Hand-over note after a visit to a builder of bench-top assembly machines.

They need a compact linear axis, ready to mount, that carries tooling between stations and presses parts home. They clamp it down, add their own servo motor and run it. We expect to sell about 1,500 a year.

**What it has to do**
- Stroke 200 mm, mounted level.
- Tooling of 50 kg. Working load on the tooling face 5,070 N downwards.
- Thrust 5,000 N either way, acting at the tooling face, for short pressing strokes only.
- Travel at 30 m/min. Their motor gives at most 9 N·m and 4,000 rpm.
- Return to a taught position within 0.01 mm.
- Homing runs against the end of travel at 3 m/min. Their limit switches stop it from full speed.

**Room**
- 530 mm long with its input shaft, 125 mm wide, 55 mm high. Mass up to 6 kg.

**What it meets**
- One stiff, flat tooling plate with four pairs of M5 screws. The screws of a pair are 30 mm apart along the stroke, with a 5 mm pin midway. Pair centres are 85 mm apart along and 66 mm across.
- A motor bracket with a 40 mm spigot, 2 mm long, and four M5 screws, 40 mm across by 28 mm high about the shaft. The coupling takes a plain shaft, 11 h7, 32 mm long.
- Clamps that hook into a groove along each side, its lower lip 6.5 mm above the mounting surface.
- Magnetic switches alongside, which must sense the moving part from outside. No cable may go to it.

**Surroundings**
- Dry and indoors, with dust and dropped M2 screws. No slot may stand open at any position.
- Greasing from either side, with the tooling in place and the axis still in the machine.

# The design

Here x runs along the stroke toward the motor, y across from mid-width, and z up from the base.

**Getting 5 kN out of 9 N·m**

1. **A ball screw of 8 mm lead.** A belt driven without a gearbox would need a pulley of 9/5,000 = 1.8 mm radius, so the drive is a screw. At 4,000 rpm a 5 mm lead gives only 20 m/min. A 16 mm lead gives 2π·9·0.9/0.016 = 3,180 N. A 10 mm lead gives 5,090 N before drag, but an estimated 0.47 N·m of drag leaves 2π·8.53·0.9/0.01 = 4,820 N, which is 180 N short. An 8 mm lead leaves 2π·8.53·0.9/0.008 = 6,030 N, and needs 3,750 rpm for 30 m/min. The nut is ordered with zero clearance, for repeatability.

2. **16 mm diameter.** The root is 13.2 mm and the screw is 392 mm long between its bearing shoulders. On simple supports it buckles at π²·210,000·1,490/392² = 20 kN. It whirls at (π/2)·5,170·0.0033/0.392² = 174 Hz, about 10,500 rpm.

3. **The thrust bearing sits away from the motor.** A 10 × 34 × 20 angular contact bearing rated 13,400 N fits the block, but its bore cannot pass the 11 mm shaft. It therefore goes at the idle end. Two 6001 bearings carry the motor end, and their outer rings slide in a plain bore as the screw warms. The price is that the screw grows toward the coupling.

4. **The thrust path.** One way, the bearing pushes on a 2.5 mm lip in the idle end block: 5,000/(π·34·2.5) = 19 MPa in shear. The other way it pushes on a threaded cover, and four M5 screws hold the block: 5,000/(4·14.2) = 88 MPa. In its carriage the nut bears on a shoulder one way and on an M30 ring the other. A key takes its torque.

**A table on two short carriages**

5. **Four size 15 runner blocks on two rails.** Thrust at the tooling face acts 24.5 mm above the screw. With the load centred, the worst block carries (5,070 + 490)/4 + 5,000·24.5/(85·2) = 2,110 N, against a rating of 9,900 N. With one block on each rail, the outer tooling screws, 57.5 mm from the middle, would hang 37 mm beyond its steel body.

6. **Two carriages, 85 mm apart.** One long body would avoid any step between the tooling seats. I choose two short ones from one profile, so that the pitch lies in two 46 mm bridge plates and can be changed for other tooling. The plates push by their ends. The tooling plate ties the carriages in both directions.

7. **Level seats.** Each carriage has two raised lands, milled from its runner seats to 15.5 ± 0.015 mm. Carriages are paired within 0.02 mm on each side. With 0.015 mm between blocks, the step along a side can reach 0.035 mm. I estimate that the guides bear about 0.037 mm, so this pairing cannot be skipped. That is a guess with 0.002 mm to spare: the guide maker must confirm it, or the pairing be tightened.

8. **One guide leads.** Only the rail at +y lies against a shoulder. Frame and carriages stand 0.5 mm back from the other, which settles where the first one puts it.

**Everything inside 50 mm of height**

9. **An extruded aluminium frame.** Frame and cover weigh about 1.4 kg. In steel they would add some 2.6 kg and break the 6 kg limit. A year's frames take 1,500 × 0.375 = 563 m of profile, which suits extrusion. The rails sit at z 10.5, the runner tops at 34.5 and the lands at 50. The clamping grooves are part of the section.

10. **End blocks that can shift.** The screw ports lie as extruded, so the M5 holes are 5.8 mm. The nut centres each loose block. Two 6 mm dowels, drilled and reamed in place, then keep the setting.

**Slots that stay shut**

11. **Strips that travel in a loop.** Bellows that fold to a fifth need 205/4 = 51 mm at each end. Only 23 mm of slot is left there, and 28 mm more at each end makes the axis 536 mm long, past the 530 mm limit. Instead, a 14 × 1 mm steel-corded polyurethane strip closes each slot. It runs from one carriage round a 42 mm roller, back under the rail, round a second roller and up to the other carriage. Its edges run in grooves of frame and cover.

12. **Grease through the side.** At mid-travel, four nipples stand behind four plugged ports. Either nipple of a carriage feeds both its runner blocks, and the nut where there is one. A groove across the carriage's inner end, shut by a plate, joins the two sides, so no hole is deeper than eight diameters.

13. **Soft, then hard stops.** Buffers stand 1.2 mm proud of the end blocks. After that a carriage's nose meets the block, 0.75 mm before a runner block would reach a roller. Counting tooling, screw and motor as 130 kg, homing brings ½·130·0.05² = 0.16 J.

The axis carries no cable or hose. Two magnets in the nut carriage are meant to work the customer's switches through the aluminium wall.

**Making 1,500 a year**
- Frame and centre cover: 6063-T6, extruded, sawn, machined.
- Carriages: 6061-T6, extruded, sawn, milled. The nut carriage is also bored and broached.
- End blocks: 6061-T6, milled in two set-ups, black anodised. Pockets and bores need corner radii and tool access from the two faces.
- Nut ring and bearing cover: free-cutting steel, turned, blackened.
- Bridge and grease plates: 304 stainless, laser cut. Strip clamps: 304, stamped.
- Roller axles: 303 stainless bar, turned, with milled flats.
- Rollers: moulded acetal. Buffers and plugs: moulded TPU. Draft runs both ways from the parting lines, except in the rollers' bores and on short faces.
- Bought: ball screw with nut, guides, bearings, lock nut, circlip, key, strips, nipples, magnets, O-rings, dowels and screws.

**Assembly and service**
1. Fit the grease parts and magnets to the carriages. Fit the nut, floating bearings and circlip.
2. Join the paired carriages with the bridge plates. Screw on the runner blocks on a setting gauge, datum side first.
3. Fit rollers and buffers to the end blocks.
4. Tighten the reference rail against its shoulder and leave the other loose. Run the carriages on, and tighten the second rail behind them through the open top.
5. Fit the idle block loosely, then thrust bearing, lock nut and bearing cover.
6. Fit the centre cover and the drive block, also loosely.
7. Run the carriages to each end, tighten that block, drill, ream and dowel.
8. Push the strips round the rollers; 45° ramps in the pockets turn them. Draw them taut and clamp them. Threads get medium threadlocker.
9. Grease, run the full stroke, measure the drag and enter it on the axis's data sheet, fit the plugs.

In service, the strips come out from above once the tooling plate is off and their clamps are undone.

**Verdict against the brief**
- Stroke 200 mm: met, 205 mm between buffers, but with too little room beyond it to stop from full speed.
- 50 kg and 5,070 N: met with the load centred, 2,110 N on the worst block against 9,900 N; wholly over one block, 5,070 + 490/4 + 720 = 5,910 N.
- Thrust 5,000 N: met by calculation for the drive, open for the end blocks. An estimated 0.47 N·m of drag leaves 2π·8.53·0.9/0.008 = 6,030 N; the drag is to be measured. The structure is meant for 5,000 N, so the data sheet caps the motor's torque at 5,000·0.008/(2π·0.9) = 7.1 N·m plus the measured drag. Without that cap the axis can press a fifth too hard.
- 30 m/min: met at 3,750 rpm, if the nut may run so fast. Its maker has still to confirm that speed, and the nut's size and rating at 8 mm lead.
- Repeatability 0.01 mm: to be tested. But 3 K of warming moves the nut, up to 340 mm from the thrust bearing, by 340·0.0000115·3 = 0.012 mm, so positions must be taught warm or the control must correct for it.
- Size: met, 480 × 112 × 50 mm over shaft, plugs and lands, of 530 × 125 × 55 mm.
- Mass 6 kg: met, just over 5 kg.
- Tooling screws, motor bracket, shaft and clamps: met as given, with pairs at 85 × 66 mm, a spigot recess 2.5 mm deep, a shaft 11 h7 × 32 mm and a lip at 6.5 mm. Whether one plate drops onto all four pins is to be tested, once the pin holes have position limits: the general ±0.2 to ±0.3 mm is too coarse.
- No open slot: met at any position for M2 screws. Gaps of 0.5 to 1 mm remain beside the lands and bridge plates, so it is not dust-tight. Sealing lips must be added there.
- Greasing in place: met, at mid-travel.
- Homing knock and switch sensing: to be tested.

**Trade-offs I accept**
- At a steady 5 kN the screw's rated life is (9,600/5,000)³ × 8 km = 57 km, if the nut has that rating at 8 mm lead, so full thrust is for pressing only.
- The buffers are no crash stops; the limit switches must work. At 0.5 m/s the 2.5 mm from the stroke's end to a buffer pass in 5 ms, too short to stop. The frame must grow, or the switches must trip inside the stroke and so shorten it.
- The strips have no sprung tensioner and may need drawing taut again.
- The screw does not lock itself. Upright use would need a motor brake.
- Only 0.8 mm of metal remains under the roller pockets. The end blocks' bending across them at 5 kN has still to be worked out, and their walls thickened if need be.

design.py (build123d, millimetres) builds the pieces and their assembly, and ends with product, the parts list, where each made piece names the folder of its shop programs. Its other words: bodies: what moves as one, the first standing still; joins: how the copies of a body hold; joints: a tree, each at 0 in the pose drawn; flexible: thin and springy; stops: copies that meet at the end of a range; couples: gears, screws, belts and cables; order: each copy with the way it comes from, and how far; show: about six seconds of the product at work; in_place: wound, tied or threaded where it sits; carries: the load of its use; yearly: how many are made in a year; spec: the ratings, loads, sizes and flows of such a product; tools: tool points with their payload; unit: two parts of one bought reducer or screw; tolerances: datums, sizes and fits that matter, by piece. Part 1 of 2:

FILE: design.py
"""Compact linear module, size 110, 200 mm stroke: two carriages on two ball rails, driven by a 16 x 8 ball screw."""
import math

from build123d import *


# ---- Main sizes. x runs along the screw toward the journal, z rises from the frame's underside.
LENGTH, WIDTH, HEIGHT = 375, 110, 49
END, SIDE = LENGTH / 2, WIDTH / 2
AXIS_Z = 25.5
STROKE = 200
STOP_X = 102.5  # the middle of the carriage pair, when it touches the buffers
POSE_X = STOP_X
CUSHION = 1.2  # what the buffers give before a carriage's nose meets the end block
LEAD_IN, THREAD_EDGE, BORE_EDGE = 0.3, 0.2, 0.5  # chamfers of holes, threads and bearing bores
DRILL_POINT = 118

# ---- Threads: pitch, tap drill, clearance hole
PITCH = {2.5: 0.45, 3: 0.5, 4: 0.7, 5: 0.8, 10: 1, 30: 1, 36: 1.5}
CORE = {3: 2.5, 4: 3.3, 5: 4.2, 30: 29, 36: 34.5}
CLEAR = {3: 3.4, 4: 4.5, 5: 5.8}  # the M5 holes are wide, since the frame's screw ports lie as extruded
TAP_LEAD, TAP_ROOM = 3, 1.5  # in pitches: the unfinished thread behind a tap's tip, and the bore under it

# ---- Sealing strips and their way round
LAND_Y = 33  # centre line of the lands and strips
STRIP_W, STRIP_T, STRIP_Z = 14, 1, 45.5  # Z: underside of the upper run
STRIP_FORK_W, STRIP_SET = 4.8, 1  # each end is forked, and can be drawn taut by so much under its loose clamp
ROLLER_D, ROLLER_W, ROLLER_WALL = 42, 10, 2
ROLLER_HUB_D, ROLLER_HUB_W, ROLLER_BORE = 10.5, 15.8, 6.6
ROLLER_Z = STRIP_Z - ROLLER_D / 2
ROLLER_DEPTH = 8.2  # the axle's distance from the block's inner face
AXLE_D, AXLE_L, AXLE_FLATS, AXLE_ROUND, AXLE_CHAMFER = 6.35, 28, 3.6, 16.2, 1.5  # bright bar as drawn
AXLE_SCREW_PITCH = 22
GROOVE_Z0, GROOVE_Z1, GROOVE_HALF = 45.2, 47.4, 7.7  # the grooves for the strip's edges
LIP_Z = 44  # underside of the frame's and the cover's lips
CHANNEL_W, CHANNEL_Z0, CHANNEL_Z1 = 16, 1.5, 4.5  # return channel under each rail; its roof gives the rail screws 1.5 d of thread

# ---- Size 15 ball rail guides, slimline runner blocks (ISO 12090-1: 24 high, 34 wide, M4 on 26 x 26)
RAIL_Y, RAIL_Z, RAIL_L, RAIL_W, RAIL_H = 34, 10.5, 347, 15, 15  # L: cut within 0.5 at each end, which leaves the rollers free
RAIL_PITCH, RAIL_SCREWS, RAIL_CBORE_D, RAIL_CBORE = 60, 6, 7.5, 5.3
RUNNER_W, RUNNER_H, RUNNER_L, RUNNER_GAP = 34, 24, 40.3, 3.3
RUNNER_HOLES, RUNNER_THREAD, CAP_L, CAP_INSET, SEAL_L = 26, 6, 6.1, 0.3, 1.5
CAP_SCREWS, CAP_THREAD = [(-12, 18.5), (12, 18.5)], 4.6  # M2.5 screws of the return caps and end seals
CAP_X = (RUNNER_L + CAP_L) / 2  # middle of a return cap, where the block has its top grease port
CAP_PORT_D, ORING_SEAT_D, ORING_GAP = 1.5, 5.1, 0.8  # that port, and the room for its O-ring under the carriage
FOLLOWER_GAP = 0.5  # only the guide at +y lies against datum faces; beside the other, frame and carriages stand back by so much
RAIL_XS = [(k - (RAIL_SCREWS - 1) / 2) * RAIL_PITCH for k in range(RAIL_SCREWS)]

# ---- Frame
OPENING = 78
SIDE_WALL, FLOOR = 2.2, 4.4
CLAMP_GROOVE_Z0, CLAMP_GROOVE_Z1, CLAMP_GROOVE_DEPTH = 6.5, 12, 2.6
DUCT_GROOVE_Z0, DUCT_GROOVE_Z1, DUCT_GROOVE_DEPTH = 44, 46.6, 2
BASE_RELIEF_W, BASE_RELIEF, FOOT_EDGE = 54, 0.4, 0.6  # the end blocks' undersides stand back by BASE_RELIEF too
SEAT_W, SEAT_SHOULDER, BOSS_Z = 16, 2.5, 41  # rail seat, its datum shoulder, underside of the upper screw port
CORNER_Y, CORNER_ZS = 48, (7, 44.5)  # M5 end block screws
CORNER_THREAD = 15
DOWEL_D, DOWEL_Y, DOWEL_Z = 6, 14.75, 5  # two H7 holes through each end block, reamed with the frame once the block is centred on the screw
DOWEL_L, DOWEL_DRILL, DOWEL_DRILLED, DOWEL_WALL = 20, 5.8, 10.5, 1.8  # ISO 2338 m6, pressed half-way into the frame
PORT_SLIT = 0.55  # a screw port's opening, as a share of its diameter
GREASE_Z, GREASE_PORT_D = 34.5, 11.5  # D: a 6 mm nozzle passes square to the nipple
NOTCH_W, NOTCH_L = 11.4, 6.5  # room for the rollers in the rail seats

# ---- Centre cover
COVER_W, COVER_T = 55, 2.5  # T
LABEL_W, LABEL_DEPTH = 26, 0.3
COVER_SCREW_Y, COVER_SCREW_Z = 13.5, 44.5
COVER_BOSS_D, COVER_THREAD = 7.2, 13

# ---- End blocks
BLOCK_T, DRIVE_T, IDLE_T, BOSS_W, BLOCK_EDGE, BLOCK_FOOT_EDGE = 33, 36, 37, 53, 0.5, 1.5
RELIEF_X, RELIEF_Y, RELIEF_ZS, RELIEF_R = 27.5, 41.5, (14.5, 37.5), 5
COVER_CBORE_D, COVER_CBORE = 7.6, 6.7  # so deep that the screw heads lie under the motor pilot's floor
END_PLUG_Y, END_PLUG_D, END_SEAT_D = 40, 10.6, 11.2
END_PLUG_T, END_PLUG_L, END_PORT_D, END_PORT_DEPTH = 0.8, 2.1, 8, 2.6  # the head seats in a counterbore; the ports open onto the strips
POCKET_W, POCKET_H, POCKET_R = 16.4, 46.6, 3.3  # roller pocket
POCKET_DEPTH, POCKET_RAMP = 30.8, 12.8  # it ends in two 45 degree ramps, which turn a pushed strip round the roller
AXLE_SLOT_W, AXLE_SLOT_L, AXLE_THREAD = 7, 29.4, 7.5
AXLE_SEAT = ROLLER_DEPTH + AXLE_FLATS / 2
BUFFER_Y, BUFFER_Z, BUFFER_D, BUFFER_WALL, BUFFER_HOLE_D, BUFFER_SUNK = 19, 38.5, 8, 1.8, 9, 5
BEAD, BEAD_W, BEAD_Z = 0.2, 1.2, 1.2  # how far a buffer or end plug presses into its hole's wall; the buffer's ring, and its middle above the floor
PILOT_D, PILOT_DEPTH = 40, 2.5  # H7 pilot for the motor mount
MOTOR_Y, MOTOR_Z, MOTOR_THREAD = 20, 14, 10  # its four M5 holes, from the screw's axis
RING_M, RING_NOSE_D, RING_BORE, RING_BORE_DEPTH = 36, 33.5, 25, 11  # the bearing cover: M36 x 1.5, hollow over the lock nut
RING_OVERRUN = 0.5  # a ring thread's core runs on so far past the face that the ring clamps
SPANNER_D, SPANNER_R, SPANNER_DEPTH, SPANNER_TURN = 2.5, 15, 4, 13

# ---- Ball screw and its bearings. The fixed bearing is at the idle end, so that neither it nor its lock nut has to pass the journal.
SCREW_D, LEAD, BALL_D, GROOVE_ROOT_D = 16, 8, 3.175, 13.2
JOURNAL_D, JOURNAL_L = 11, 32  # 11 h7, for the motor coupling
CENTRE_D, CENTRE_MOUTH, CENTRE_DEPTH = 2, 4.25, 4.5  # DIN 332 A centre hole in its end
FIXED_BORE, FIXED_D, FIXED_W, FIXED_X, FIXED_LIP_D = 10, 34, 20, 2.5, 28  # ZKLN 1034; X: from the block's inner face
LOCK_NUT_D, LOCK_NUT_L, LOCK_THREAD, LOCK_UNDER = 18, 8, 9.5, 1  # ZM 10; UNDER: the thread runs on under the bearing
FLOAT_BORE, FLOAT_D, FLOAT_W, FLOAT_X = 12, 28, 8, 14.5  # two 6001 bearings, whose outer rings slide in a through bore
FIXED_SHOULDER_D, FLOAT_SHOULDER_D, BEARING_BALL_D, RACE_DEPTH = 18, 17.1, 4.76, 0.9  # the inner rings and their raceways
CIRCLIP_GROOVE_D, CIRCLIP_T, COLLAR_L = 11.5, 1, 4  # DIN 471, and the collar that holds it
NUT_D, NUT_L, NUT_BORE, WIPER_D, WIPER_L = 28, 45, 16.4, 21, 3
NUT_PORT_D, NUT_PORT = 2, 9.5  # the nut's grease hole, and its distance from the end
KEY_W, KEY_L, KEY_SUNK, KEYWAY_W, KEYWAY_R = 5, 16, 3, 5.05, 16.3  # DIN 6885; the carriage's keyway is D10, to slide over the key
NUT_RING_M, NUT_RING_L, NUT_RING_BORE, NUT_RING_NOSE_D, NUT_SPANNER_R = 30, 10, 19.5, 27.5, 12
NUT_RING_SUNK = 10.5  # so deep that the nut lies in the middle of its carriage; a pin socket tightens it

# ---- Carriages. In a carriage, +x points away from the other one.
CARRIAGE_PITCH, CARRIAGE_L = 85, 60  # L: over the wings
NOSE_X, NOSE_HALF, NOSE_R = END - STOP_X - CARRIAGE_PITCH / 2 - CUSHION, 23, 8  # the hub runs on between the rollers as a dead stop
LAND_L, LAND_W, LAND_Z = 39, 10, 50
LAND_LIMIT = 0.015  # plus or minus, over the runner seats: the tooling lies on the lands of both carriages at once
LAND_SCREW_PITCH, PIN_D, LUBE_X = 30, 5, 7  # M5 threads and a 5 H7 pin hole for the tooling; the grease port
LAND_HOLE_DEPTH, PIN_DRILL, CLAMP_THREAD, BRIDGE_THREAD = 10, 4.8, 8, 5.5
SEAT_Z, HUB_HALF = RAIL_Z + RUNNER_H, RAIL_Y - RUNNER_W / 2
WING_Y, WING_Z, DECK_Z, HUB_TOP, HUB_R, HUB_HOLE = 51.5, 40.3, 43, 45.5, 19, 18
RUNNER_SCREW_Z, RUNNER_CLEAR, RUNNER_CBORE_D = 37.5, 4.3, 7.4
MAGNET_D, MAGNET_T, MAGNET_Y = 6, 3, 47
MAGNET_POCKET_D = MAGNET_D + 0.1
NUT_X = NOSE_X - NUT_RING_SUNK - NUT_RING_L - NUT_L  # the shoulder that the nut bears on
BRIDGE_L = CARRIAGE_PITCH - LAND_L  # the plates fill the gap between the lands: they set the pitch, and push by their ends
BRIDGE_T, BRIDGE_SCREW_PITCH, BRIDGE_CBORE_D, BRIDGE_CBORE, BRIDGE_CORNER = 3.04, 34, 6.5, 1.7, 0.6
SHELF_Z = 46.3  # seat of the bridge plates and the strip clamps, which squeeze the strip by a fifth
CLAMP_L, CLAMP_T, CLAMP_R = 11, 1.21, 0.6
CLAMP_X = (LAND_L + CLAMP_L) / 2 + 0.2  # so close that the land's end keeps the clamp from turning
RIB_W = 4.6  # each clamp seats on a rib between the prongs of the strip's end
GRIP_XS, GRIP_W, GRIP_DEPTH = (23, 26.5), 1.6, 0.4  # cross grooves into which it presses the prongs
BRIDGE_X = (BRIDGE_SCREW_PITCH - CARRIAGE_PITCH) / 2

# ---- Grease ways. Either nipple of a carriage feeds both its runner blocks, and the nut: cross hole, gallery, a groove across the inner end, feed holes.
LUBE_Z, LUBE_THREAD, LUBE_DEPTH = 37, 5.5, 18  # the M3 nipples' cross holes
NIPPLE_D, NIPPLE_HEAD, NIPPLE_L = 4.6, 1.6, 4
NIPPLE_Y, NIPPLE_FLAT, NIPPLE_NOTCH_R = 50, 4, 2.4  # each seats in a notch of the wing tip, so that it passes the side plugs
PORT_SCREW_L, PORT_SCREW_SUNK, PORT_THREAD = 3, 0.2, 4  # M3 set screws in the top ports
GALLERY_D, GALLERY_Y, GALLERY_Z = 5, 39.5, 38.3
DUCT_W, DUCT_DEPTH = 2.4, 3  # the groove
FEED_D, JET_D = 1.5, 1  # the holes to a runner block; the jet meters its share
FEED_DEPTH = CARRIAGE_L / 2 - CAP_X + JET_D / 2
NUT_FEED_Z, NUT_PORT_X = 41.3, NUT_X + NUT_PORT
PLATE_T, PLATE_Z, PLATE_THREAD, PLATE_SCREWS = 3.04, 33.5, 6, [(47, 37), (5, 42.2)]  # the grease plate, its lower edge and its M3 screws
GREASE_X = CARRIAGE_PITCH / 2 + LUBE_X
SIDE_PLUG_D, SIDE_PLUG_T = 13, 1
SIDE_PLUG_BARB, SIDE_PLUG_TIP, PLUG_WALL = 0.3, 0.7, 1.1

BOTH = (1, -1)
UP = (Align.CENTER, Align.CENTER, Align.MIN)
DOWN = (Align.CENTER, Align.CENTER, Align.MAX)


# ---------------------------------------------------------------- Sketch and hole helpers
def symmetric(half):
    """A section that is symmetric about its upright axis, from the corners (across, up, radius) of one half."""
    corners = [*half, *[(-y, z, r) for y, z, r in reversed(half) if y]]
    with BuildSketch() as section:
        with BuildLine():
            Polyline([(y, z) for y, z, _ in corners], close=True)
        make_face()
        for radius in {r for _, _, r in corners if r}:
            spots = [(y, z) for y, z, r in corners if r == radius]
            fillet([v for v in section.vertices() if any(math.dist((v.X, v.Y), s) < 1e-6 for s in spots)], radius)
    return section.sketch


def screw_port(d, toward, reach):
    """An extruded screw port with its slit, which opens at the angle toward."""
    with BuildSketch() as port:
        Circle(d / 2)
        Rectangle(reach, PORT_SLIT * d, rotation=toward, align=(Align.MIN, Align.CENTER))
    return port.sketch


def turned(profile):
    """A solid of revolution about z, from its (radius, height) corners."""
    with BuildPart() as solid:
        with BuildSketch(Plane.XZ):
            with BuildLine():
                Polyline(profile, close=True)
            make_face()
        revolve(axis=Axis.Z)
    return solid.part


def hole(*steps, lead=LEAD_IN, point=False):
    """What a stepped hole takes out below z = 0. steps: (diameter, depth); lead: its chamfer; point: it ends in the drill's cone."""
    r = steps[0][0] / 2
    profile = [(0, 0), (r + lead, 0), (r, -lead)] if lead else [(0, 0), (r, 0)]
    for k, (d, depth) in enumerate(steps):
        profile += [(d / 2, -steps[k - 1][1])] * bool(k) + [(d / 2, -depth)]
    d, depth = steps[-1]
    return turned([*profile, (0, -depth - point * d / 2 / math.tan(math.radians(DRILL_POINT / 2)))])


def drill_depth(m, thread):
    """A blind tapped hole is drilled three pitches deeper than its thread."""
    return thread + 3 * PITCH[m]


def tapped(m, thread, lead=THREAD_EDGE):
    return hole((m, thread), (CORE[m], drill_depth(m, thread)), lead=lead, point=True)


def facing(x, way):
    """A plane across the module at x, whose normal is way * x; points on it are (y, z) when way is 1."""
    return Plane((x, 0, 0), x_dir=(0, way, 0), z_dir=(way, 0, 0))


def pairs(y, *zs):
    return [(s * y, z) for s in BOTH for z in zs]


# ---------------------------------------------------------------- Frame and cover
def frame_section(stock=0):
    """The extruded section; stock stands on the feet, the rail seats and their shoulders."""
    lip, wall, datum = OPENING / 2, SIDE - SIDE_WALL, RAIL_Y - RAIL_W / 2
    clamp_y, duct_y, groove_y = SIDE - CLAMP_GROOVE_DEPTH, SIDE - DUCT_GROOVE_DEPTH, LAND_Y + GROOVE_HALF
    shoulder_z, rib_z = RAIL_Z + SEAT_SHOULDER, DOWEL_Z + DOWEL_D / 2 + DOWEL_WALL
    rib_y = DOWEL_Y - (rib_z - DOWEL_Z) * math.tan(math.radians(22.5))
    half = [
        (0, BASE_RELIEF, 0), (BASE_RELIEF_W / 2 - BASE_RELIEF, BASE_RELIEF, 0), (BASE_RELIEF_W / 2 + stock, -stock, 0), (SIDE - FOOT_EDGE - stock, -stock, 0), (SIDE, FOOT_EDGE, 0),
        (SIDE, CLAMP_GROOVE_Z0, 0.4), (clamp_y, CLAMP_GROOVE_Z0, 0.5), (clamp_y, CLAMP_GROOVE_Z1 - 2, 1.2), (SIDE, CLAMP_GROOVE_Z1, 0.6),
        (SIDE, DUCT_GROOVE_Z0, 0.4), (duct_y, DUCT_GROOVE_Z0, 1.2), (duct_y, DUCT_GROOVE_Z1, 1.2), (SIDE, DUCT_GROOVE_Z1, 0.4),
        (SIDE, HEIGHT, 0.6), (lip, HEIGHT, 0.4),
        (lip, GROOVE_Z1, 0.4), (groove_y, GROOVE_Z1, 0.4), (groove_y, GROOVE_Z0, 0.4), (lip, GROOVE_Z0, 0.4), (lip, LIP_Z, 0.4),
        (CORNER_Y - 5, LIP_Z, 1.2), (CORNER_Y - 2.5, BOSS_Z, 1.2), (wall, BOSS_Z, 0.4),
        (wall, RAIL_Z + 3.5, 1.2), (CORNER_Y + 1.5, RAIL_Z, 1.2), (CORNER_Y - 3, RAIL_Z, 0),
        (CORNER_Y - 4, RAIL_Z - 1, 0.5), (datum + SEAT_W, RAIL_Z - 1, 0.5), (datum + SEAT_W - 0.5 - stock / 2, RAIL_Z + stock, 0),
        (datum + stock, RAIL_Z + stock, 0), (datum + stock, shoulder_z, 0), (datum - 4.5, shoulder_z, 0.6),
        (datum - 4.5, rib_z, 1.2), (rib_y, rib_z, 3), (rib_y - rib_z + FLOOR, FLOOR, 3), (0, FLOOR, 0)]
    with BuildSketch() as section:
        add(symmetric(half))
        with Locations(*pairs(LAND_Y, (CHANNEL_Z0 + CHANNEL_Z1) / 2)):
            RectangleRounded(CHANNEL_W, CHANNEL_Z1 - CHANNEL_Z0, 0.6, mode=Mode.SUBTRACT)
        for z, toward in zip(CORNER_ZS, (90, -90)):
            port = screw_port(CORE[5], toward, 5)
            with Locations(*pairs(CORNER_Y, z)):
                add(port, mode=Mode.SUBTRACT)
    return section.sketch


DOWELS = pairs(DOWEL_Y, DOWEL_Z)


def make_frame():
    section, corner_thread = frame_section(), hole((5, CORNER_THREAD), lead=THREAD_EDGE)
    dowel_hole = hole((DOWEL_D, DOWEL_L / 2), (DOWEL_DRILL, DOWEL_DRILLED), lead=0, point=True)
    with BuildPart() as frame:
        with BuildSketch(Plane.YZ):
            add(section)
        extrude(amount=END, both=True)
        with Locations((0, -RAIL_Y, RAIL_Z)):  # the follower rail has no datum shoulder
            Box(LENGTH, RAIL_W + 2 * FOLLOWER_GAP, SEAT_SHOULDER, align=UP, mode=Mode.SUBTRACT)
        for way in BOTH:
            with Locations(facing(way * END, way)):
                with Locations(*pairs(CORNER_Y, *CORNER_ZS)):
                    add(corner_thread, mode=Mode.SUBTRACT)
                with Locations(*DOWELS):
                    add(dowel_hole, mode=Mode.SUBTRACT)
            with BuildSketch(Plane.XZ.offset(way * SIDE)):  # grease ports
                with Locations(*pairs(GREASE_X, GREASE_Z)):
                    Circle(GREASE_PORT_D / 2)
            extrude(amount=-way * (SIDE_WALL + 0.1), mode=Mode.SUBTRACT)
        with BuildSketch(Plane.XY.offset(CHANNEL_Z1 - 0.1)):  # rail screws and roller notches, down into the return channels
            with Locations([(x, s * RAIL_Y) for x in RAIL_XS for s in BOTH]):
                Circle(4 / 2)
            with GridLocations(LENGTH, 2 * LAND_Y, 2, 2):
                SlotCenterToCenter(2 * NOTCH_L, NOTCH_W)
        extrude(amount=RAIL_Z, mode=Mode.SUBTRACT)
    return frame.part


def cover_section():
    edge, groove_y, under = COVER_W / 2, LAND_Y - GROOVE_HALF, HEIGHT - COVER_T
    boss_out, boss_in, boss_z = COVER_SCREW_Y + COVER_BOSS_D / 2, COVER_SCREW_Y - COVER_BOSS_D / 2, COVER_SCREW_Z - COVER_BOSS_D / 2
    half = [
        (0, under, 0), (boss_in, under, 1), (boss_in, boss_z, 3.5), (boss_out, boss_z, 3.5), (boss_out, under, 1),
        (groove_y - 1.8, under, 1), (groove_y - 1.8, LIP_Z, 1), (edge, LIP_Z, 0.4),
        (edge, GROOVE_Z0, 0.4), (groove_y, GROOVE_Z0, 0.4), (groove_y, GROOVE_Z1, 0.4), (edge, GROOVE_Z1, 0.4), (edge, HEIGHT, 0.4),
        (LABEL_W / 2 + LABEL_DEPTH, HEIGHT, 0), (LABEL_W / 2, HEIGHT - LABEL_DEPTH, 0), (0, HEIGHT - LABEL_DEPTH, 0)]
    port = screw_port(CORE[4], -90, COVER_BOSS_D)
    with BuildSketch() as section:
        add(symmetric(half))
        with Locations(*pairs(COVER_SCREW_Y, COVER_SCREW_Z)):
            add(port, mode=Mode.SUBTRACT)
    return section.sketch


def make_centre_cover():
    section, thread = cover_section(), hole((4, COVER_THREAD), lead=THREAD_EDGE)
    with BuildPart() as cover:
        with BuildSketch(Plane.YZ):
            add(section)
        extrude(amount=END, both=True)
        for way in BOTH:
            with Locations(facing(way * END, way)), Locations(*pairs(COVER_SCREW_Y, COVER_SCREW_Z)):
                add(thread, mode=Mode.SUBTRACT)
    return cover.part


# ---------------------------------------------------------------- End blocks: the inner face lies at x = 0
AXLE_SCREWS = [(s * LAND_Y + t * AXLE_SCREW_PITCH / 2, ROLLER_Z) for s in BOTH for t in BOTH]
MOTOR_SCREWS = pairs(MOTOR_Y, AXIS_Z - MOTOR_Z, AXIS_Z + MOTOR_Z)


def end_block(thick):
    """What the two end blocks share; thick is the size over the boss."""
    flank = BOSS_W / 2 + thick - BLOCK_T
    plan = [(0, SIDE), (BLOCK_T - BLOCK_EDGE, SIDE), (BLOCK_T, SIDE - BLOCK_EDGE), (BLOCK_T, flank), (thick, BOSS_W / 2)]
    with BuildPart() as block:
        with BuildSketch(Plane.XY.offset(BASE_RELIEF)):
            with BuildLine():
                Polyline([*plan, *[(x, -y) for x, y in reversed(plan)]], close=True)
            make_face()
        extrude(amount=HEIGHT - BASE_RELIEF)
        with BuildSketch(facing(0, 1)):  # bevels along the two lower edges
            with Locations(*pairs(SIDE, BASE_RELIEF)):
                RegularPolygon(BLOCK_FOOT_EDGE, 4)
        extrude(amount=thick, mode=Mode.SUBTRACT)
        with BuildSketch(facing(RELIEF_X, 1)):  # corner reliefs for the screw heads
            with Locations(*pairs(RELIEF_Y + 15, RELIEF_ZS[0] - 15, RELIEF_ZS[1] + 15)):
                RectangleRounded(30, 30, RELIEF_R)
        extrude(amount=thick, mode=Mode.SUBTRACT)
        for spot in pairs(LAND_Y, ROLLER_Z):  # roller pockets
            for deep, high in ((0, POCKET_H), (POCKET_DEPTH - POCKET_RAMP, POCKET_H), (POCKET_DEPTH, POCKET_H - 2 * POCKET_RAMP)):
                with BuildSketch(facing(deep, 1)):
                    with Locations(spot):
                        RectangleRounded(POCKET_W, high, POCKET_R)
            loft(ruled=True, mode=Mode.SUBTRACT)
        with BuildSketch(facing(0, 1)):  # slots for the axles
            with Locations(*pairs(LAND_Y, ROLLER_Z)):
                SlotOverall(AXLE_SLOT_L, AXLE_SLOT_W)
        extrude(amount=AXLE_SEAT, mode=Mode.SUBTRACT)
        for x, way, spots, cutter in (
                (AXLE_SEAT, -1, AXLE_SCREWS, tapped(3, AXLE_THREAD, lead=0)),
                (0, -1, pairs(BUFFER_Y, BUFFER_Z), hole((BUFFER_HOLE_D, BUFFER_SUNK))),
                (0, -1, pairs(CORNER_Y, *CORNER_ZS), hole((CLEAR[5], RELIEF_X))),
                (thick, 1, pairs(COVER_SCREW_Y, COVER_SCREW_Z), hole((COVER_CBORE_D, COVER_CBORE), (CLEAR[4], thick))),
                (0, -1, DOWELS, hole((DOWEL_D, thick / 2), lead=BORE_EDGE)),
                (thick, 1, DOWELS, hole((DOWEL_D, thick / 2), lead=BORE_EDGE)),
                (BLOCK_T, 1, pairs(END_PLUG_Y, AXIS_Z), hole((END_SEAT_D, END_PLUG_T), (END_PORT_D, END_PORT_DEPTH), lead=THREAD_EDGE))):
            with Locations(facing(x, way)), Locations(*spots):
                add(cutter, mode=Mode.SUBTRACT)
    return block.part


def make_drive_end_block():
    blank, motor_thread = end_block(DRIVE_T), tapped(5, MOTOR_THREAD)
    pilot, seat = hole((PILOT_D, PILOT_DEPTH), lead=BORE_EDGE), hole((FLOAT_D, DRIVE_T), lead=BORE_EDGE)
    with BuildPart() as block:
        add(blank)
        with Locations(facing(0, -1)), Locations((0, AXIS_Z)):
            add(seat, mode=Mode.SUBTRACT)
        with Locations(facing(DRIVE_T, 1)):
            with Locations((0, AXIS_Z)):
                add(pilot, mode=Mode.SUBTRACT)
            with Locations(*MOTOR_SCREWS):
                add(motor_thread, mode=Mode.SUBTRACT)
    return block.part


RING_L = IDLE_T - FIXED_X - FIXED_W  # the bearing cover reaches from the boss to the fixed bearing's outer ring
RING_CORE = RING_L + RING_OVERRUN
RING_THREAD = RING_CORE - TAP_ROOM * PITCH[RING_M]


def make_idle_end_block():
    blank, lip = end_block(IDLE_T), hole((FIXED_LIP_D, FIXED_X), lead=BORE_EDGE)
    bore = hole((RING_M, RING_THREAD), (CORE[RING_M], RING_CORE), (FIXED_D, IDLE_T - FIXED_X), lead=BORE_EDGE)
    with BuildPart() as block:
        add(blank)
        with Locations(facing(IDLE_T, 1)), Locations((0, AXIS_Z)):
            add(bore, mode=Mode.SUBTRACT)
        with Locations(facing(0, -1)), Locations((0, AXIS_Z)):
            add(lip, mode=Mode.SUBTRACT)
        with Locations(facing(IDLE_T - RING_CORE, 1)), Locations((0, AXIS_Z)):  # lead-in of the bearing seat
            Cone(FIXED_D / 2, CORE[RING_M] / 2, 0.25, align=DOWN, mode=Mode.SUBTRACT)
    return block.part


# ---------------------------------------------------------------- Threaded rings: the nose's face lies at z = 0
def ring_nose(m):
    """A ring's plain nose is so long that its thread stays clear of what the tap leaves unfinished."""
    return (TAP_LEAD + TAP_ROOM) * PITCH[m] - 2 * RING_OVERRUN


def threaded_ring(m, length, nose_d, bore, bore_depth, spanner_r):
    r, nose, edge = m / 2, ring_nose(m), 0.65 * PITCH[m]
    body = turned([(0, 0), (nose_d / 2, 0), (nose_d / 2, nose), (r, nose + r - nose_d / 2), (r, length - edge), (r - edge, length), (0, length)])
    spanner_hole = hole((SPANNER_D, SPANNER_DEPTH), lead=0, point=True)
    with BuildPart() as ring:
        add(body)
        Cylinder(bore / 2, bore_depth, align=UP, mode=Mode.SUBTRACT)
        with Locations((0, 0, length)), PolarLocations(spanner_r, 4):
            add(spanner_hole, mode=Mode.SUBTRACT)
    return ring.part


BEARING_COVER = (RING_M, RING_L, RING_NOSE_D, RING_BORE, RING_BORE_DEPTH, SPANNER_R)
NUT_RING = (NUT_RING_M, NUT_RING_L, NUT_RING_NOSE_D, NUT_RING_BORE, NUT_RING_L, NUT_SPANNER_R)


def make_bearing_cover():
    return threaded_ring(*BEARING_COVER)


def make_nut_ring():
    return threaded_ring(*NUT_RING)


# ---------------------------------------------------------------- Carriages
RUNNER_SCREWS = [(u * RUNNER_HOLES / 2, s * RAIL_Y + v * RUNNER_HOLES / 2) for s in BOTH for u in BOTH for v in BOTH]
PLATE_HOLES = [spot for y, z in PLATE_SCREWS for spot in pairs(y, z)]
NUT_CORE = NUT_RING_SUNK + NUT_RING_L + RING_OVERRUN
NUT_THREAD = NUT_CORE - TAP_ROOM * PITCH[NUT_RING_M]
NUT_DATUM, IDLE_DATUM = 1, -1  # the side of each carriage that lies on the reference guide
TROUGH_Z = COVER_SCREW_Z - COVER_BOSS_D / 2 - 0.7
DECK_SLOPE = [(LAND_Y + LAND_W / 2 + 6.2, WING_Z, 1), (LAND_Y + LAND_W / 2 + 3.2, DECK_Z, 1)]
TROUGH = [(COVER_SCREW_Y + 5.8, DECK_Z, 1), (COVER_SCREW_Y + 3, TROUGH_Z, 2), (COVER_SCREW_Y - 3, TROUGH_Z, 2), (COVER_SCREW_Y - 5.5, HUB_TOP, 2), (0, HUB_TOP, 0)]


def carriage_section(stock=0):
    """The extruded section; stock stands round the lands, on the wing tips, the runner seats and the faces beside them."""
    inner, outer = LAND_Y - LAND_W / 2, LAND_Y + LAND_W / 2
    keel_z, hub, tip = AXIS_Z - HUB_R, HUB_HALF + stock, WING_Y + stock
    half = [
        (0, keel_z, 0), (8, keel_z, 12), (hub, keel_z + hub - 8, 0), (hub, SEAT_Z - stock, 0), (tip, SEAT_Z - stock, 0), (tip, WING_Z, 0), *DECK_SLOPE,
        (outer + stock, DECK_Z, 0), (outer + stock, LAND_Z + stock, 0), (inner - stock, LAND_Z + stock, 0), (inner - stock, DECK_Z, 0), *TROUGH]
    with BuildSketch() as section:
        add(symmetric(half))
        with Locations((0, AXIS_Z)):
            Circle(HUB_HOLE / 2, mode=Mode.SUBTRACT)
    return section.sketch


def carriage(datum):
    """What the two carriages share; datum is the side of the hub against which a runner block lies."""
    section, inner_end = carriage_section(), facing(-CARRIAGE_L / 2, -1)
    cross_hole = hole((3, LUBE_THREAD), (CORE[3], LUBE_DEPTH), lead=0, point=True)
    with BuildPart() as body:
        with BuildSketch(Plane.YZ.offset(-CARRIAGE_L / 2)):
            add(section)
        extrude(amount=CARRIAGE_L / 2 + NOSE_X)
        with Locations((0, -datum * RAIL_Y, SEAT_Z)):  # the follower block is free sideways
            Box(2 * CARRIAGE_L, RUNNER_W + 2 * FOLLOWER_GAP, RUNNER_H, align=DOWN, mode=Mode.SUBTRACT)
        with BuildSketch():  # room for the rollers beside the nose
            with Locations([(CARRIAGE_L, s * (NOSE_HALF + SIDE / 2)) for s in BOTH]):
                RectangleRounded(CARRIAGE_L, SIDE, NOSE_R)
        extrude(amount=LAND_Z, mode=Mode.SUBTRACT)
        with Locations([(way * (LAND_L + CARRIAGE_L) / 2, 0, SHELF_Z) for way in BOTH]):  # shelves for the clamps and the bridge plates
            Box(CARRIAGE_L, WIDTH, LAND_Z, align=UP, mode=Mode.SUBTRACT)
        with BuildSketch(Plane.XY.offset(STRIP_Z)):  # beds for the strip's prongs, beside the rib
            with Locations([(LAND_L / 2, s * LAND_Y) for s in BOTH]):
                Rectangle(LAND_L, STRIP_W, align=(Align.MIN, Align.CENTER))
                SlotCenterToCenter(2 * CLAMP_X - LAND_L, RIB_W, mode=Mode.SUBTRACT)
        extrude(amount=STRIP_T, mode=Mode.SUBTRACT)
        with BuildSketch(Plane.XY.offset(STRIP_Z)):  # their grooves
            with Locations([(x, s * LAND_Y + t * (RIB_W + LAND_W) / 2) for x in GRIP_XS for s in BOTH for t in BOTH]):
                SlotOverall(LAND_W, GRIP_W, rotation=90)
        extrude(amount=-GRIP_DEPTH, mode=Mode.SUBTRACT)
        for x, z, cutter in (
                (LAND_SCREW_PITCH / 2, LAND_Z, tapped(5, LAND_HOLE_DEPTH, LEAD_IN)),
                (-LAND_SCREW_PITCH / 2, LAND_Z, tapped(5, LAND_HOLE_DEPTH, LEAD_IN)),
                (0, LAND_Z, hole((PIN_D, LAND_HOLE_DEPTH), (PIN_DRILL, LAND_HOLE_DEPTH + 1), point=True)),
                (LUBE_X, LAND_Z, hole((3, PORT_THREAD), (CORE[3], LAND_Z - LUBE_Z), lead=THREAD_EDGE, point=True)),
                (CLAMP_X, SHELF_Z, hole((3, CLAMP_THREAD), (CORE[3], SHELF_Z - SEAT_Z), lead=THREAD_EDGE)),
                (BRIDGE_X, SHELF_Z, tapped(3, BRIDGE_THREAD))):
            with Locations([(x, s * LAND_Y, z) for s in BOTH]):
                add(cutter, mode=Mode.SUBTRACT)
        with Locations([(x, y, DECK_Z) for x, y in RUNNER_SCREWS]):
            CounterBoreHole(RUNNER_CLEAR / 2, RUNNER_CBORE_D / 2, DECK_Z - RUNNER_SCREW_Z, depth=DECK_Z - SEAT_Z)
        with BuildSketch(Plane.XY.offset(RUNNER_SCREW_Z)):  # the outer counterbores are open to the wing tips
            with GridLocations(RUNNER_HOLES, 2 * WING_Y, 2, 2):
                Rectangle(RUNNER_CBORE_D, 2 * (WING_Y - RAIL_Y) - RUNNER_HOLES)
        extrude(amount=DECK_Z - RUNNER_SCREW_Z, mode=Mode.SUBTRACT)
        with BuildSketch():  # notches for the nipples
            with Locations([(LUBE_X, s * (NIPPLE_Y + NIPPLE_NOTCH_R)) for s in BOTH]):
                SlotCenterToCenter(NIPPLE_FLAT, 2 * NIPPLE_NOTCH_R)
        extrude(amount=DECK_Z, mode=Mode.SUBTRACT)
        with Locations(*[Plane((LUBE_X, s * NIPPLE_Y, LUBE_Z), z_dir=(0, s, 0)) for s in BOTH]):  # grease ways
            add(cross_hole, mode=Mode.SUBTRACT)
        with BuildSketch(inner_end):
            with Locations((0, LUBE_Z)):
                SlotCenterToCenter(2 * GALLERY_Y, DUCT_W)
        extrude(amount=-DUCT_DEPTH, mode=Mode.SUBTRACT)
        for face, spots, cutter in (
                (inner_end, pairs(GALLERY_Y, GALLERY_Z), hole((GALLERY_D, CARRIAGE_L / 2 + LUBE_X), lead=0, point=True)),
                (inner_end, pairs(RAIL_Y, LUBE_Z), hole((FEED_D, FEED_DEPTH), lead=0, point=True)),
                (inner_end, PLATE_HOLES, tapped(3, PLATE_THREAD)),
                (Plane((-CAP_X, 0, SEAT_Z), x_dir=(0, 1, 0), z_dir=(0, 0, -1)), pairs(RAIL_Y, 0), hole((JET_D, LUBE_Z - SEAT_Z), lead=0, point=True))):
            with Locations(face), Locations(*spots):
                add(cutter, mode=Mode.SUBTRACT)
    return body.part


def make_idle_carriage():
    return carriage(IDLE_DATUM)


def make_nut_carriage():
    blank = carriage(NUT_DATUM)
    bore = hole((NUT_RING_M, NUT_THREAD), (CORE[NUT_RING_M], NUT_CORE), (NUT_D, NOSE_X - NUT_X))
    feed = hole((NUT_PORT_D, CARRIAGE_L / 2 + NUT_PORT_X), lead=0, point=True)
    port = hole((3, PORT_THREAD), (CORE[3], HUB_TOP - AXIS_Z), lead=THREAD_EDGE)
    with BuildPart() as body:
        add(blank)
        with Locations(facing(NOSE_X, 1)), Locations((0, AXIS_Z)):
            add(bore, mode=Mode.SUBTRACT)
        with Locations(facing(NOSE_X - NUT_CORE, 1)), Locations((0, AXIS_Z)):  # lead-in of the nut's seat
            Cone(NUT_D / 2, CORE[NUT_RING_M] / 2, 0.5, align=DOWN, mode=Mode.SUBTRACT)
        with Locations((0, 0, AXIS_Z)):  # keyway
            Box(2 * NOSE_X, KEYWAY_W, KEYWAY_R, align=DOWN, mode=Mode.SUBTRACT)
        with BuildSketch(facing(-CARRIAGE_L / 2, -1)):  # grease way to the nut: a branch of the groove, a feed hole and a plugged port
            with Locations((0, (LUBE_Z + NUT_FEED_Z) / 2)):
                SlotCenterToCenter(NUT_FEED_Z - LUBE_Z, DUCT_W, rotation=90)
        extrude(amount=-DUCT_DEPTH, mode=Mode.SUBTRACT)
        with Locations(facing(-CARRIAGE_L / 2, -1)), Locations((0, NUT_FEED_Z)):
            add(feed, mode=Mode.SUBTRACT)
        with Locations((NUT_PORT_X, 0, HUB_TOP)):
            add(port, mode=Mode.SUBTRACT)
        with Locations([(0, s * MAGNET_Y, WING_Z - MAGNET_T) for s in BOTH]):
            Cylinder(MAGNET_POCKET_D / 2, 2 * MAGNET_T, align=UP, mode=Mode.SUBTRACT)
    return body.part


def plate_outline():
    """The grease plate follows the top of the carriage's section, and clears the screw."""
    with BuildSketch() as outline:
        add(symmetric([(0, PLATE_Z, 0), (WING_Y, PLATE_Z, 1), (WING_Y, WING_Z, 1), *DECK_SLOPE, *TROUGH]))
        with Locations((0, AXIS_Z)):
            Circle(HUB_HOLE / 2, mode=Mode.SUBTRACT)
    return outline.sketch


def make_grease_plate():
    outline = plate_outline()
    with BuildPart() as plate:
        with BuildSketch():
            add(outline)
            with Locations(*PLATE_HOLES):
                Circle(CLEAR[3] / 2, mode=Mode.SUBTRACT)
        extrude(amount=PLATE_T)
    return plate.part


def make_bridge_plate():
    with BuildPart() as plate:
        with BuildSketch() as outline:
            Rectangle(BRIDGE_L, LAND_W)
            chamfer(outline.vertices(), BRIDGE_CORNER)
        extrude(amount=BRIDGE_T)
        with Locations((0, 0, BRIDGE_T)), GridLocations(BRIDGE_SCREW_PITCH, 0, 2, 1):
            CounterBoreHole(CLEAR[3] / 2, BRIDGE_CBORE_D / 2, BRIDGE_CBORE)
    return plate.part


def make_strip_clamp():
    with BuildPart() as clamp:
        with BuildSketch():
            RectangleRounded(CLAMP_L, LAND_W, CLAMP_R)
            Circle(CLEAR[3] / 2, mode=Mode.SUBTRACT)
        extrude(amount=CLAMP_T)
    return clamp.part


# ---------------------------------------------------------------- Rollers, buffers and plugs
def make_strip_roller():
    """Hub, web and rim, with one degree of draft from the middle, which also crowns the rim."""
    rim, hub, web, slope = ROLLER_W / 2, ROLLER_HUB_W / 2, ROLLER_WALL / 2, math.tan(math.radians(1))
    r, inside = ROLLER_D / 2, ROLLER_D / 2 - ROLLER_WALL
    upper = [(r - rim * slope, rim), (inside + (rim - web) * slope, rim), (inside, web), (ROLLER_HUB_D / 2, web),
             (ROLLER_HUB_D / 2 - (hub - web) * slope, hub), (ROLLER_BORE / 2 + LEAD_IN, hub), (ROLLER_BORE / 2, hub - LEAD_IN)]
    with BuildPart() as roller:
        with BuildSketch(Plane.XZ) as section:
            with BuildLine():
                Polyline([(r, 0), *upper, *[(x, -z) for x, z in reversed(upper)]], close=True)
            make_face()
            fillet([v for v in section.vertices() if abs(abs(v.Y) - web) < 1e-6], 0.6)
        revolve(axis=Axis.Z)
    return roller.part


def make_roller_axle():
    with BuildPart() as axle:
        Cylinder(AXLE_D / 2, AXLE_L)
        chamfer(axle.edges().filter_by(GeomType.CIRCLE), AXLE_CHAMFER)
        with Locations([(s * (AXLE_FLATS + AXLE_D) / 2, 0, t * (AXLE_ROUND + AXLE_L) / 2) for s in BOTH for t in BOTH]):
            Box(AXLE_D, 2 * AXLE_D, AXLE_L, mode=Mode.SUBTRACT)
        with Locations([(0, 0, t * AXLE_SCREW_PITCH / 2) for t in BOTH]):
            Cylinder(CLEAR[3] / 2, AXLE_D, rotation=(0, 90, 0), mode=Mode.SUBTRACT)
    return axle.part


def make_buffer():
    """It stands on the floor of its hole at z = 0, is held by its bead, and has room to bulge round its cored nose."""
    r, top, bead = BUFFER_D / 2, BUFFER_SUNK + CUSHION, BUFFER_HOLE_D / 2 + BEAD
    with BuildPart() as buffer:
        with BuildSketch(Plane.XZ) as section:
            with BuildLine():
                Polyline((0, 0), (r, 0), (bead, BEAD_Z - BEAD_W / 2), (bead, BEAD_Z + BEAD_W / 2), (r, BEAD_Z + BEAD_W / 2 + 0.2),
                         (r - 0.2, top), (r - BUFFER_WALL + 0.2, top), (r - BUFFER_WALL, BUFFER_WALL), (0, BUFFER_WALL), close=True)
            make_face()
            fillet(section.vertices().group_by(Axis.Y)[-1].sort_by(Axis.X)[-1], 0.5)
        revolve(axis=Axis.Z)
    return buffer.part


def make_side_plug():
    """The head lies above z = 0; the barb snaps in behind the frame's wall."""
    stem, tip = GREASE_PORT_D / 2 - 0.05, -SIDE_WALL - SIDE_PLUG_TIP
    barb, inside = GREASE_PORT_D / 2 + SIDE_PLUG_BARB, stem - PLUG_WALL
    with BuildPart() as plug:
        with BuildSketch(Plane.XZ) as section:
            with BuildLine():
                Polyline((0, 0), (inside - 0.1, 0), (inside, tip), (stem - 0.2, tip), (barb, -SIDE_WALL - 0.2), (barb, -SIDE_WALL - 0.05), (stem, -SIDE_WALL - 0.05),
                         (stem, 0), (SIDE_PLUG_D / 2, 0), (SIDE_PLUG_D / 2, SIDE_PLUG_T), (0, SIDE_PLUG_T), close=True)
            make_face()
            fillet(section.vertices().group_by(Axis.Y)[-1].sort_by(Axis.X)[-1], 0.7)
            fillet(section.vertices().sort_by_distance((inside, 0, 0))[0], 0.4)
        revolve(axis=Axis.Z)
    return plug.part

def make_end_plug():
    """Its head stops flush in the counterbore, and its short skirt grips the port; its face lies at z = 0."""
    r, skirt, inside = END_PLUG_D / 2, END_PORT_D / 2 + BEAD, END_PORT_D / 2 - PLUG_WALL
    with BuildPart() as plug:
        with BuildSketch(Plane.XZ):
            with BuildLine():
                Polyline((0, -END_PLUG_T), (inside - 0.1, -END_PLUG_T), (inside, -END_PLUG_L), (skirt - 2 * BEAD, -END_PLUG_L), (skirt, 2 * BEAD - END_PLUG_L),
                         (skirt, -END_PLUG_T), (r, -END_PLUG_T), (r - 0.1, 0), (0, 0), close=True)
            make_face()
        revolve(axis=Axis.Z)
    return plug.part


# ---------------------------------------------------------------- Bought: guides (z = 0 is the rail's seat)
def rail_section(play=0):
    w, h = RAIL_W / 2 + play, RAIL_H + play
    return symmetric([(0, 0, 0), (w, 0, 0), (w, 7, 0.5), (w - 1.8, 8.5, 1), (w - 1.8, 10.5, 1.4), (w, 11.9, 0), (w, h - 1.4, 0), (w - 1.4, h, 0), (0, h, 0)])


def make_rail():
    section = rail_section()
    with BuildPart() as rail:
        with BuildSketch(Plane.YZ):
            add(section)
        extrude(amount=RAIL_L / 2, both=True)
        for way in BOTH:  # lead-in for the runner blocks
            chamfer(rail.faces().sort_by(Axis.X)[::way][0].edges().sort_by(Axis.Z)[-1], 0.8)
        with Locations([(x, 0, RAIL_H) for x in RAIL_XS]):
            CounterBoreHole(CLEAR[4] / 2, RAIL_CBORE_D / 2, RAIL_CBORE)
    return rail.part


def saddle(length, inset, play):
    """A part of a runner block astride the rail, centred on x = 0, and smaller than the steel body by inset."""
    w, top, foot = RUNNER_W / 2 - inset, RUNNER_H - inset, RUNNER_GAP + inset
    outside, rail = symmetric([(0, foot, 0), (w - 1, foot, 0), (w, foot + 1, 0), (w, top - 0.6, 0), (w - 0.6, top, 0), (0, top, 0)]), rail_section(play)
    with BuildPart() as part:
        with BuildSketch(Plane.YZ):
            add(outside)
            add(rail, mode=Mode.SUBTRACT)
        extrude(amount=length / 2, both=True)
    return part.part


def make_runner_block():
    body = saddle(RUNNER_L, 0, 0.04)
    with BuildPart() as runner:
        add(body)
        with Locations((0, 0, RUNNER_H)):
            with GridLocations(RUNNER_HOLES, RUNNER_HOLES, 2, 2):
                Hole(4 / 2, RUNNER_THREAD + 0.5)
        with BuildSketch(Plane.YZ):  # return bores of the four ball rows
            with Locations(*pairs(12.5, 8.5, 13.5)):
                Circle(1.6)
        extrude(amount=RUNNER_L / 2, both=True, mode=Mode.SUBTRACT)
        for way in BOTH:
            with Locations(facing(way * RUNNER_L / 2, way)), Locations(*CAP_SCREWS):
                Hole(2.5 / 2, CAP_THREAD)
    return runner.part


def runner_end(length, inset, play):
    body = saddle(length, inset, play)
    with BuildPart() as part:
        add(body)
        with Locations(facing(length / 2, 1)), Locations(*CAP_SCREWS):
            Hole(2.7 / 2, length)
    return part.part


def make_return_cap():
    return runner_end(CAP_L, CAP_INSET, CAP_INSET)


def make_feed_cap():
    """A return cap whose top port is pierced; its ducts lead to the ball rows on both flanks of the rail."""
    body, duct_y, duct_z, rows_z = make_return_cap(), RAIL_W / 2 + 2, RAIL_H + 2, RAIL_H - 5.5
    with BuildPart() as cap:
        add(body)
        with Locations((0, 0, RUNNER_H)):
            CounterBoreHole(CAP_PORT_D / 2, ORING_SEAT_D / 2, ORING_GAP, RUNNER_H - duct_z)
        with BuildSketch(Plane.YZ):
            with Locations((0, (duct_z + rows_z) / 2)):
                Rectangle(2 * duct_y + CAP_PORT_D, duct_z - rows_z + CAP_PORT_D)
                Rectangle(2 * duct_y - CAP_PORT_D, duct_z - rows_z - CAP_PORT_D, mode=Mode.SUBTRACT)
        extrude(amount=CAP_PORT_D, both=True, mode=Mode.SUBTRACT)
    return cap.part


def make_end_seal():
    return runner_end(SEAL_L, 0.6, 0.04)


# ---------------------------------------------------------------- Bought: ball screw and bearings, along z
SHOULDER_DRIVE, SHOULDER_IDLE = END + FLOAT_X, -END - FIXED_X
CIRCLIP_X = SHOULDER_DRIVE + 2 * FLOAT_W
LOCK_X = SHOULDER_IDLE - FIXED_W


def make_ball_screw():
    """The rolled right-hand screw with its ends machined; z is the module's x."""
    r, tail, tip, collar = SCREW_D / 2, LOCK_X - LOCK_THREAD, END + DRIVE_T + JOURNAL_L, CIRCLIP_X + COLLAR_L
    a, b, c, g = FIXED_BORE / 2, FLOAT_BORE / 2, JOURNAL_D / 2, CIRCLIP_GROOVE_D / 2
    mouth, pilot, groove_end = CENTRE_MOUTH / 2, CENTRE_D / 2, CIRCLIP_X + CIRCLIP_T + 0.1
    shaft = turned([(0, tail), (a - 0.6, tail), (a, tail + 0.6), (a, SHOULDER_IDLE), (r - 0.3, SHOULDER_IDLE), (r, SHOULDER_IDLE + 0.3),
                    (r, SHOULDER_DRIVE - 0.3), (r - 0.3, SHOULDER_DRIVE), (b, SHOULDER_DRIVE), (b, CIRCLIP_X), (g, CIRCLIP_X), (g, groove_end), (b, groove_end),
                    (b, collar - 0.5), (c, collar), (c, tip - 0.6), (c - 0.6, tip),
                    (mouth, tip), (pilot, tip - (mouth - pilot) * math.sqrt(3)), (pilot, tip - CENTRE_DEPTH), (0, tip - CENTRE_DEPTH)])
    groove_r = (GROOVE_ROOT_D + BALL_D) / 2
    with BuildPart() as one_turn:
        with BuildLine() as path:
            Helix(LEAD, LEAD, groove_r)
        with BuildSketch(Plane.XZ):
            with Locations((groove_r, 0)):
                Circle(BALL_D / 2)
        sweep(path=path.line, is_frenet=True)
    with BuildPart() as screw:
        add(shaft)
        with Locations([(0, 0, k * LEAD) for k in range(math.floor(SHOULDER_IDLE / LEAD), math.ceil(SHOULDER_DRIVE / LEAD))]):
            add(one_turn.part, rotation=(0, 0, 30), mode=Mode.SUBTRACT, clean=False)
    return screw.part


def tube(bore, d, length, edge=0):
    with BuildPart() as part:
        Cylinder(d / 2, length, align=UP)
        if edge:
            chamfer(part.edges().filter_by(GeomType.CIRCLE), edge)
        if bore:
            Cylinder(bore / 2, length, align=UP, mode=Mode.SUBTRACT)
    return part.part


def make_ball_nut():
    body = tube(NUT_BORE, NUT_D, NUT_L, 0.5)
    with BuildPart() as nut:
        add(body)
        with Locations((0, 0, 0), (0, 0, NUT_L - WIPER_L)):
            Cylinder(WIPER_D / 2, WIPER_L, align=UP, mode=Mode.SUBTRACT)
        with Locations(Plane((-NUT_D / 2, 0, NUT_PORT), z_dir=(-1, 0, 0))):  # grease hole, opposite the key
            CounterBoreHole(NUT_PORT_D / 2, NUT_PORT_D, 0.8, NUT_D / 2)
        with BuildSketch(Plane.YZ.offset(NUT_D / 2 - KEY_SUNK)):
            with Locations((0, KEY_L)):
                SlotOverall(KEY_L, KEY_W, rotation=90)
        extrude(amount=KEY_W, mode=Mode.SUBTRACT)
    return nut.part


def make_nut_wiper():
    return tube(SCREW_D + 0.1, WIPER_D, WIPER_L)


def make_key():
    with BuildPart() as key:
        with BuildSketch():
            SlotOverall(KEY_L, KEY_W)
        extrude(amount=KEY_W)
    return key.part


def ball_rows(shoulder_d, rows, play=0):
    """The room that the balls sweep, which reaches RACE_DEPTH into the inner ring; rows: their heights."""
    with BuildPart() as balls:
        with Locations([(0, 0, z) for z in rows]):
            Torus((shoulder_d + BEARING_BALL_D) / 2 - RACE_DEPTH, BEARING_BALL_D / 2 - play)
    return balls.part


def inner_ring(bore, shoulder_d, width, rows):
    body, races = tube(bore, shoulder_d, width), ball_rows(shoulder_d, rows)
    with BuildPart() as ring:
        add(body)
        add(races, mode=Mode.SUBTRACT)
    return ring.part


def outer_ring(shoulder_d, land_d, d, width, rows):
    """A bearing's outer ring with its balls and seals, which stand back from its faces."""
    a, b, r = shoulder_d / 2 + 0.04, land_d / 2, d / 2
    body = turned([(a, 0.3), (b, 0.3), (b, 0), (r, 0), (r, width), (b, width), (b, width - 0.3), (a, width - 0.3)])
    balls = ball_rows(shoulder_d, rows, 0.04)
    with BuildPart() as ring:
        add(body)
        add(balls)
    return ring.part


FIXED_ROWS, FLOAT_ROWS = (FIXED_W / 4, 3 * FIXED_W / 4), (FLOAT_W / 2,)


def make_fixed_inner_ring():
    return inner_ring(FIXED_BORE, FIXED_SHOULDER_D, FIXED_W, FIXED_ROWS)


def make_fixed_outer_ring():
    return outer_ring(FIXED_SHOULDER_D, 25, FIXED_D, FIXED_W, FIXED_ROWS)


def make_floating_inner_ring():
    return inner_ring(FLOAT_BORE, FLOAT_SHOULDER_D, FLOAT_W, FLOAT_ROWS)


def make_floating_outer_ring():
    return outer_ring(FLOAT_SHOULDER_D, 23, FLOAT_D, FLOAT_W, FLOAT_ROWS)


def make_lock_nut():
    body = tube(FIXED_BORE, LOCK_NUT_D, LOCK_NUT_L, 0.6)
    with BuildPart() as nut:
        add(body)
        with PolarLocations(LOCK_NUT_D / 2, 4, 45):
            Box(4, 3, LOCK_NUT_L, align=UP, mode=Mode.SUBTRACT)
    return nut.part


def make_circlip():
    with BuildPart() as clip:
        with BuildSketch():
            with Locations((-0.3, 0)):
                Circle(7.2)
            with Locations((7.1, 2.2), (7.1, -2.2)):
                Circle(1.6)
                Circle(0.85, mode=Mode.SUBTRACT)
            Circle(CIRCLIP_GROOVE_D / 2, mode=Mode.SUBTRACT)
            Rectangle(10, 1, align=(Align.MIN, Align.CENTER), mode=Mode.SUBTRACT)
        extrude(amount=CIRCLIP_T)
    return clip.part


# ---------------------------------------------------------------- Bought: strips and small parts
def make_sealing_strip():
    """From one clamp round both rollers to the other; y = 0 is its middle."""
    reach = END + ROLLER_DEPTH
    with BuildPart() as strip:
        with BuildSketch(Plane.XZ):
            with Locations((0, ROLLER_Z)):
                SlotCenterToCenter(2 * reach, ROLLER_D + 2 * STRIP_T)
                SlotCenterToCenter(2 * reach, ROLLER_D, mode=Mode.SUBTRACT)
            with Locations((POSE_X, STRIP_Z)):
                Rectangle(CARRIAGE_PITCH + 2 * (CLAMP_X + STRIP_SET) - CLAMP_L, 4 * STRIP_T, mode=Mode.SUBTRACT)
        extrude(amount=STRIP_W / 2, both=True)
        with BuildSketch(Plane.XY.offset(STRIP_Z + STRIP_T)):  # forks
            with Locations((POSE_X, 0)):
                SlotCenterToCenter(CARRIAGE_PITCH + 2 * (CLAMP_X + STRIP_SET), STRIP_FORK_W)
        extrude(amount=-2 * STRIP_T, mode=Mode.SUBTRACT)
    return strip.part


def socket_screw(d, length, head, key, socket):
    """head: its outline from the shank outward and up; key and socket: the hexagon's width and depth."""
    top = head[-1][1]
    body = turned([(0, -length), (0.38 * d, -length), (d / 2, 0.12 * d - length), *head, (0, top)])
    with BuildPart() as screw:
        add(body)
        with BuildSketch(Plane.XY.offset(top)):
            RegularPolygon(key / 2, 6, major_radius=False)
        extrude(amount=-socket, mode=Mode.SUBTRACT)
    return screw.part


def cap_screw(d, length, high=None):
    r, high = {3: 2.75, 4: 3.5, 5: 4.25}[d], high or d
    key = {3: 2.5, 4: 3, 5: 4}[d] if high == d else 2.5
    return socket_screw(d, length, [(d / 2, 0), (r, 0), (r, 0.9 * high), (0.9 * r, high)], key, 0.55 * high)


def button_screw(length):
    return socket_screw(3, length, [(1.5, 0), (2.85, 0), (2.85, 0.25), (2.6, 0.66), (2, 1.25), (1.2, 1.65)], 2, 1)


def make_seal_screw():
    return socket_screw(2.5, 12, [(1.25, 0), (2.35, 0), (2.35, 0.2), (2.15, 0.56), (1.6, 1.05), (1, 1.4)], 1.5, 0.8)


def make_set_screw():
    return socket_screw(3, PORT_SCREW_L, [(1.5, 0)], 1.5, 1.2)


def make_dowel():
    return tube(0, DOWEL_D, DOWEL_L, 0.6)


def make_grease_nipple():
    """M3 funnel nipple with a driver slot, its ball valve shut; its shoulder lies at z = 0."""
    r = NIPPLE_D / 2
    body = turned([(0, 0.2), (0.6, 0.2), (r - 0.3, NIPPLE_HEAD), (r, NIPPLE_HEAD), (r, 0), (1.5, 0), (1.5, 0.35 - NIPPLE_L), (1.15, -NIPPLE_L), (0.8, -NIPPLE_L), (0.8, -0.8), (0, -0.8)])
    with BuildPart() as nipple:
        add(body)
        with Locations((0, 0, NIPPLE_HEAD)):
            Box(NIPPLE_D, 0.6, 0.6, align=DOWN, mode=Mode.SUBTRACT)
    return nipple.part


def make_o_ring():
    with BuildPart() as ring:
        Torus(2, 0.5)
    return ring.part


def make_magnet():
    return tube(0, MAGNET_D, MAGNET_T, 0.15)


# ---------------------------------------------------------------- Assembly
def on_axis(x, way=1):
    """Puts a round piece on the screw's axis at x, with its z along way * x."""
    return Pos(x, 0, AXIS_Z) * Rot(0, 90 * way, 0)


def outward(x, y, z):
    """A place on an end block, with z pointing out of the module."""
    return Pos(x, y, z) * Rot(0, 90, 0)


DRIVE_END, IDLE_END = Pos(END, 0, 0), Pos(-END, 0, 0) * Rot(0, 0, 180)
ENDS = (DRIVE_END, IDLE_END)
NUT_SIDE, IDLE_SIDE = Pos(POSE_X + CARRIAGE_PITCH / 2, 0, 0), Pos(POSE_X - CARRIAGE_PITCH / 2, 0, 0) * Rot(0, 0, 180)
CARRIAGES = (NUT_SIDE, IDLE_SIDE)
INNER_ENDS = [c * facing(-CARRIAGE_L / 2, -1).location for c in CARRIAGES]
RUNNERS = [c * Pos(0, s * RAIL_Y, RAIL_Z) for c in CARRIAGES for s in BOTH]
ROLLERS = [e * Pos(ROLLER_DEPTH, s * LAND_Y, ROLLER_Z) * Rot(90, 0, 0) for e in ENDS for s in BOTH]

if __name__ == "__main__":
    rail, runner, cap, feed_cap, seal = make_rail(), make_runner_block(), make_return_cap(), make_feed_cap(), make_end_seal()
    roller, axle, buffer, side_plug, end_plug = make_strip_roller(), make_roller_axle(), make_buffer(), make_side_plug(), make_end_plug()
    bridge, clamp, strip, plate = make_bridge_plate(), make_strip_clamp(), make_sealing_strip(), make_grease_plate()
    inner, outer, wiper = make_floating_inner_ring(), make_floating_outer_ring(), make_nut_wiper()
    nipple, o_ring, magnet, dowel = make_grease_nipple(), make_o_ring(), make_magnet(), make_dowel()
    block_screw, cover_screw, rail_screw, axle_screw, runner_screw = cap_screw(5, 40), cap_screw(4, 40), cap_screw(4, 16), cap_screw(3, 10), cap_screw(4, 8, 2.8)
    bridge_screw, clamp_screw, plate_screw, seal_screw, set_screw = button_screw(6), button_screw(8), cap_screw(3, 8), make_seal_screw(), make_set_screw()
    assembly = Compound(children=[
        Location() * make_frame(),  # Frame-1
        Location() * make_centre_cover(),  # Centre cover-1
        DRIVE_END * make_drive_end_block(),  # Drive end block-1
        IDLE_END * make_idle_end_block(),  # Idle end block-1
        *[e * outward(RELIEF_X, y, z) * block_screw for e in ENDS for y, z in pairs(CORNER_Y, *CORNER_ZS)],  # Block screw
        *[e * outward(-DOWEL_L / 2, y, z) * dowel for e in ENDS for y, z in DOWELS],  # Dowel
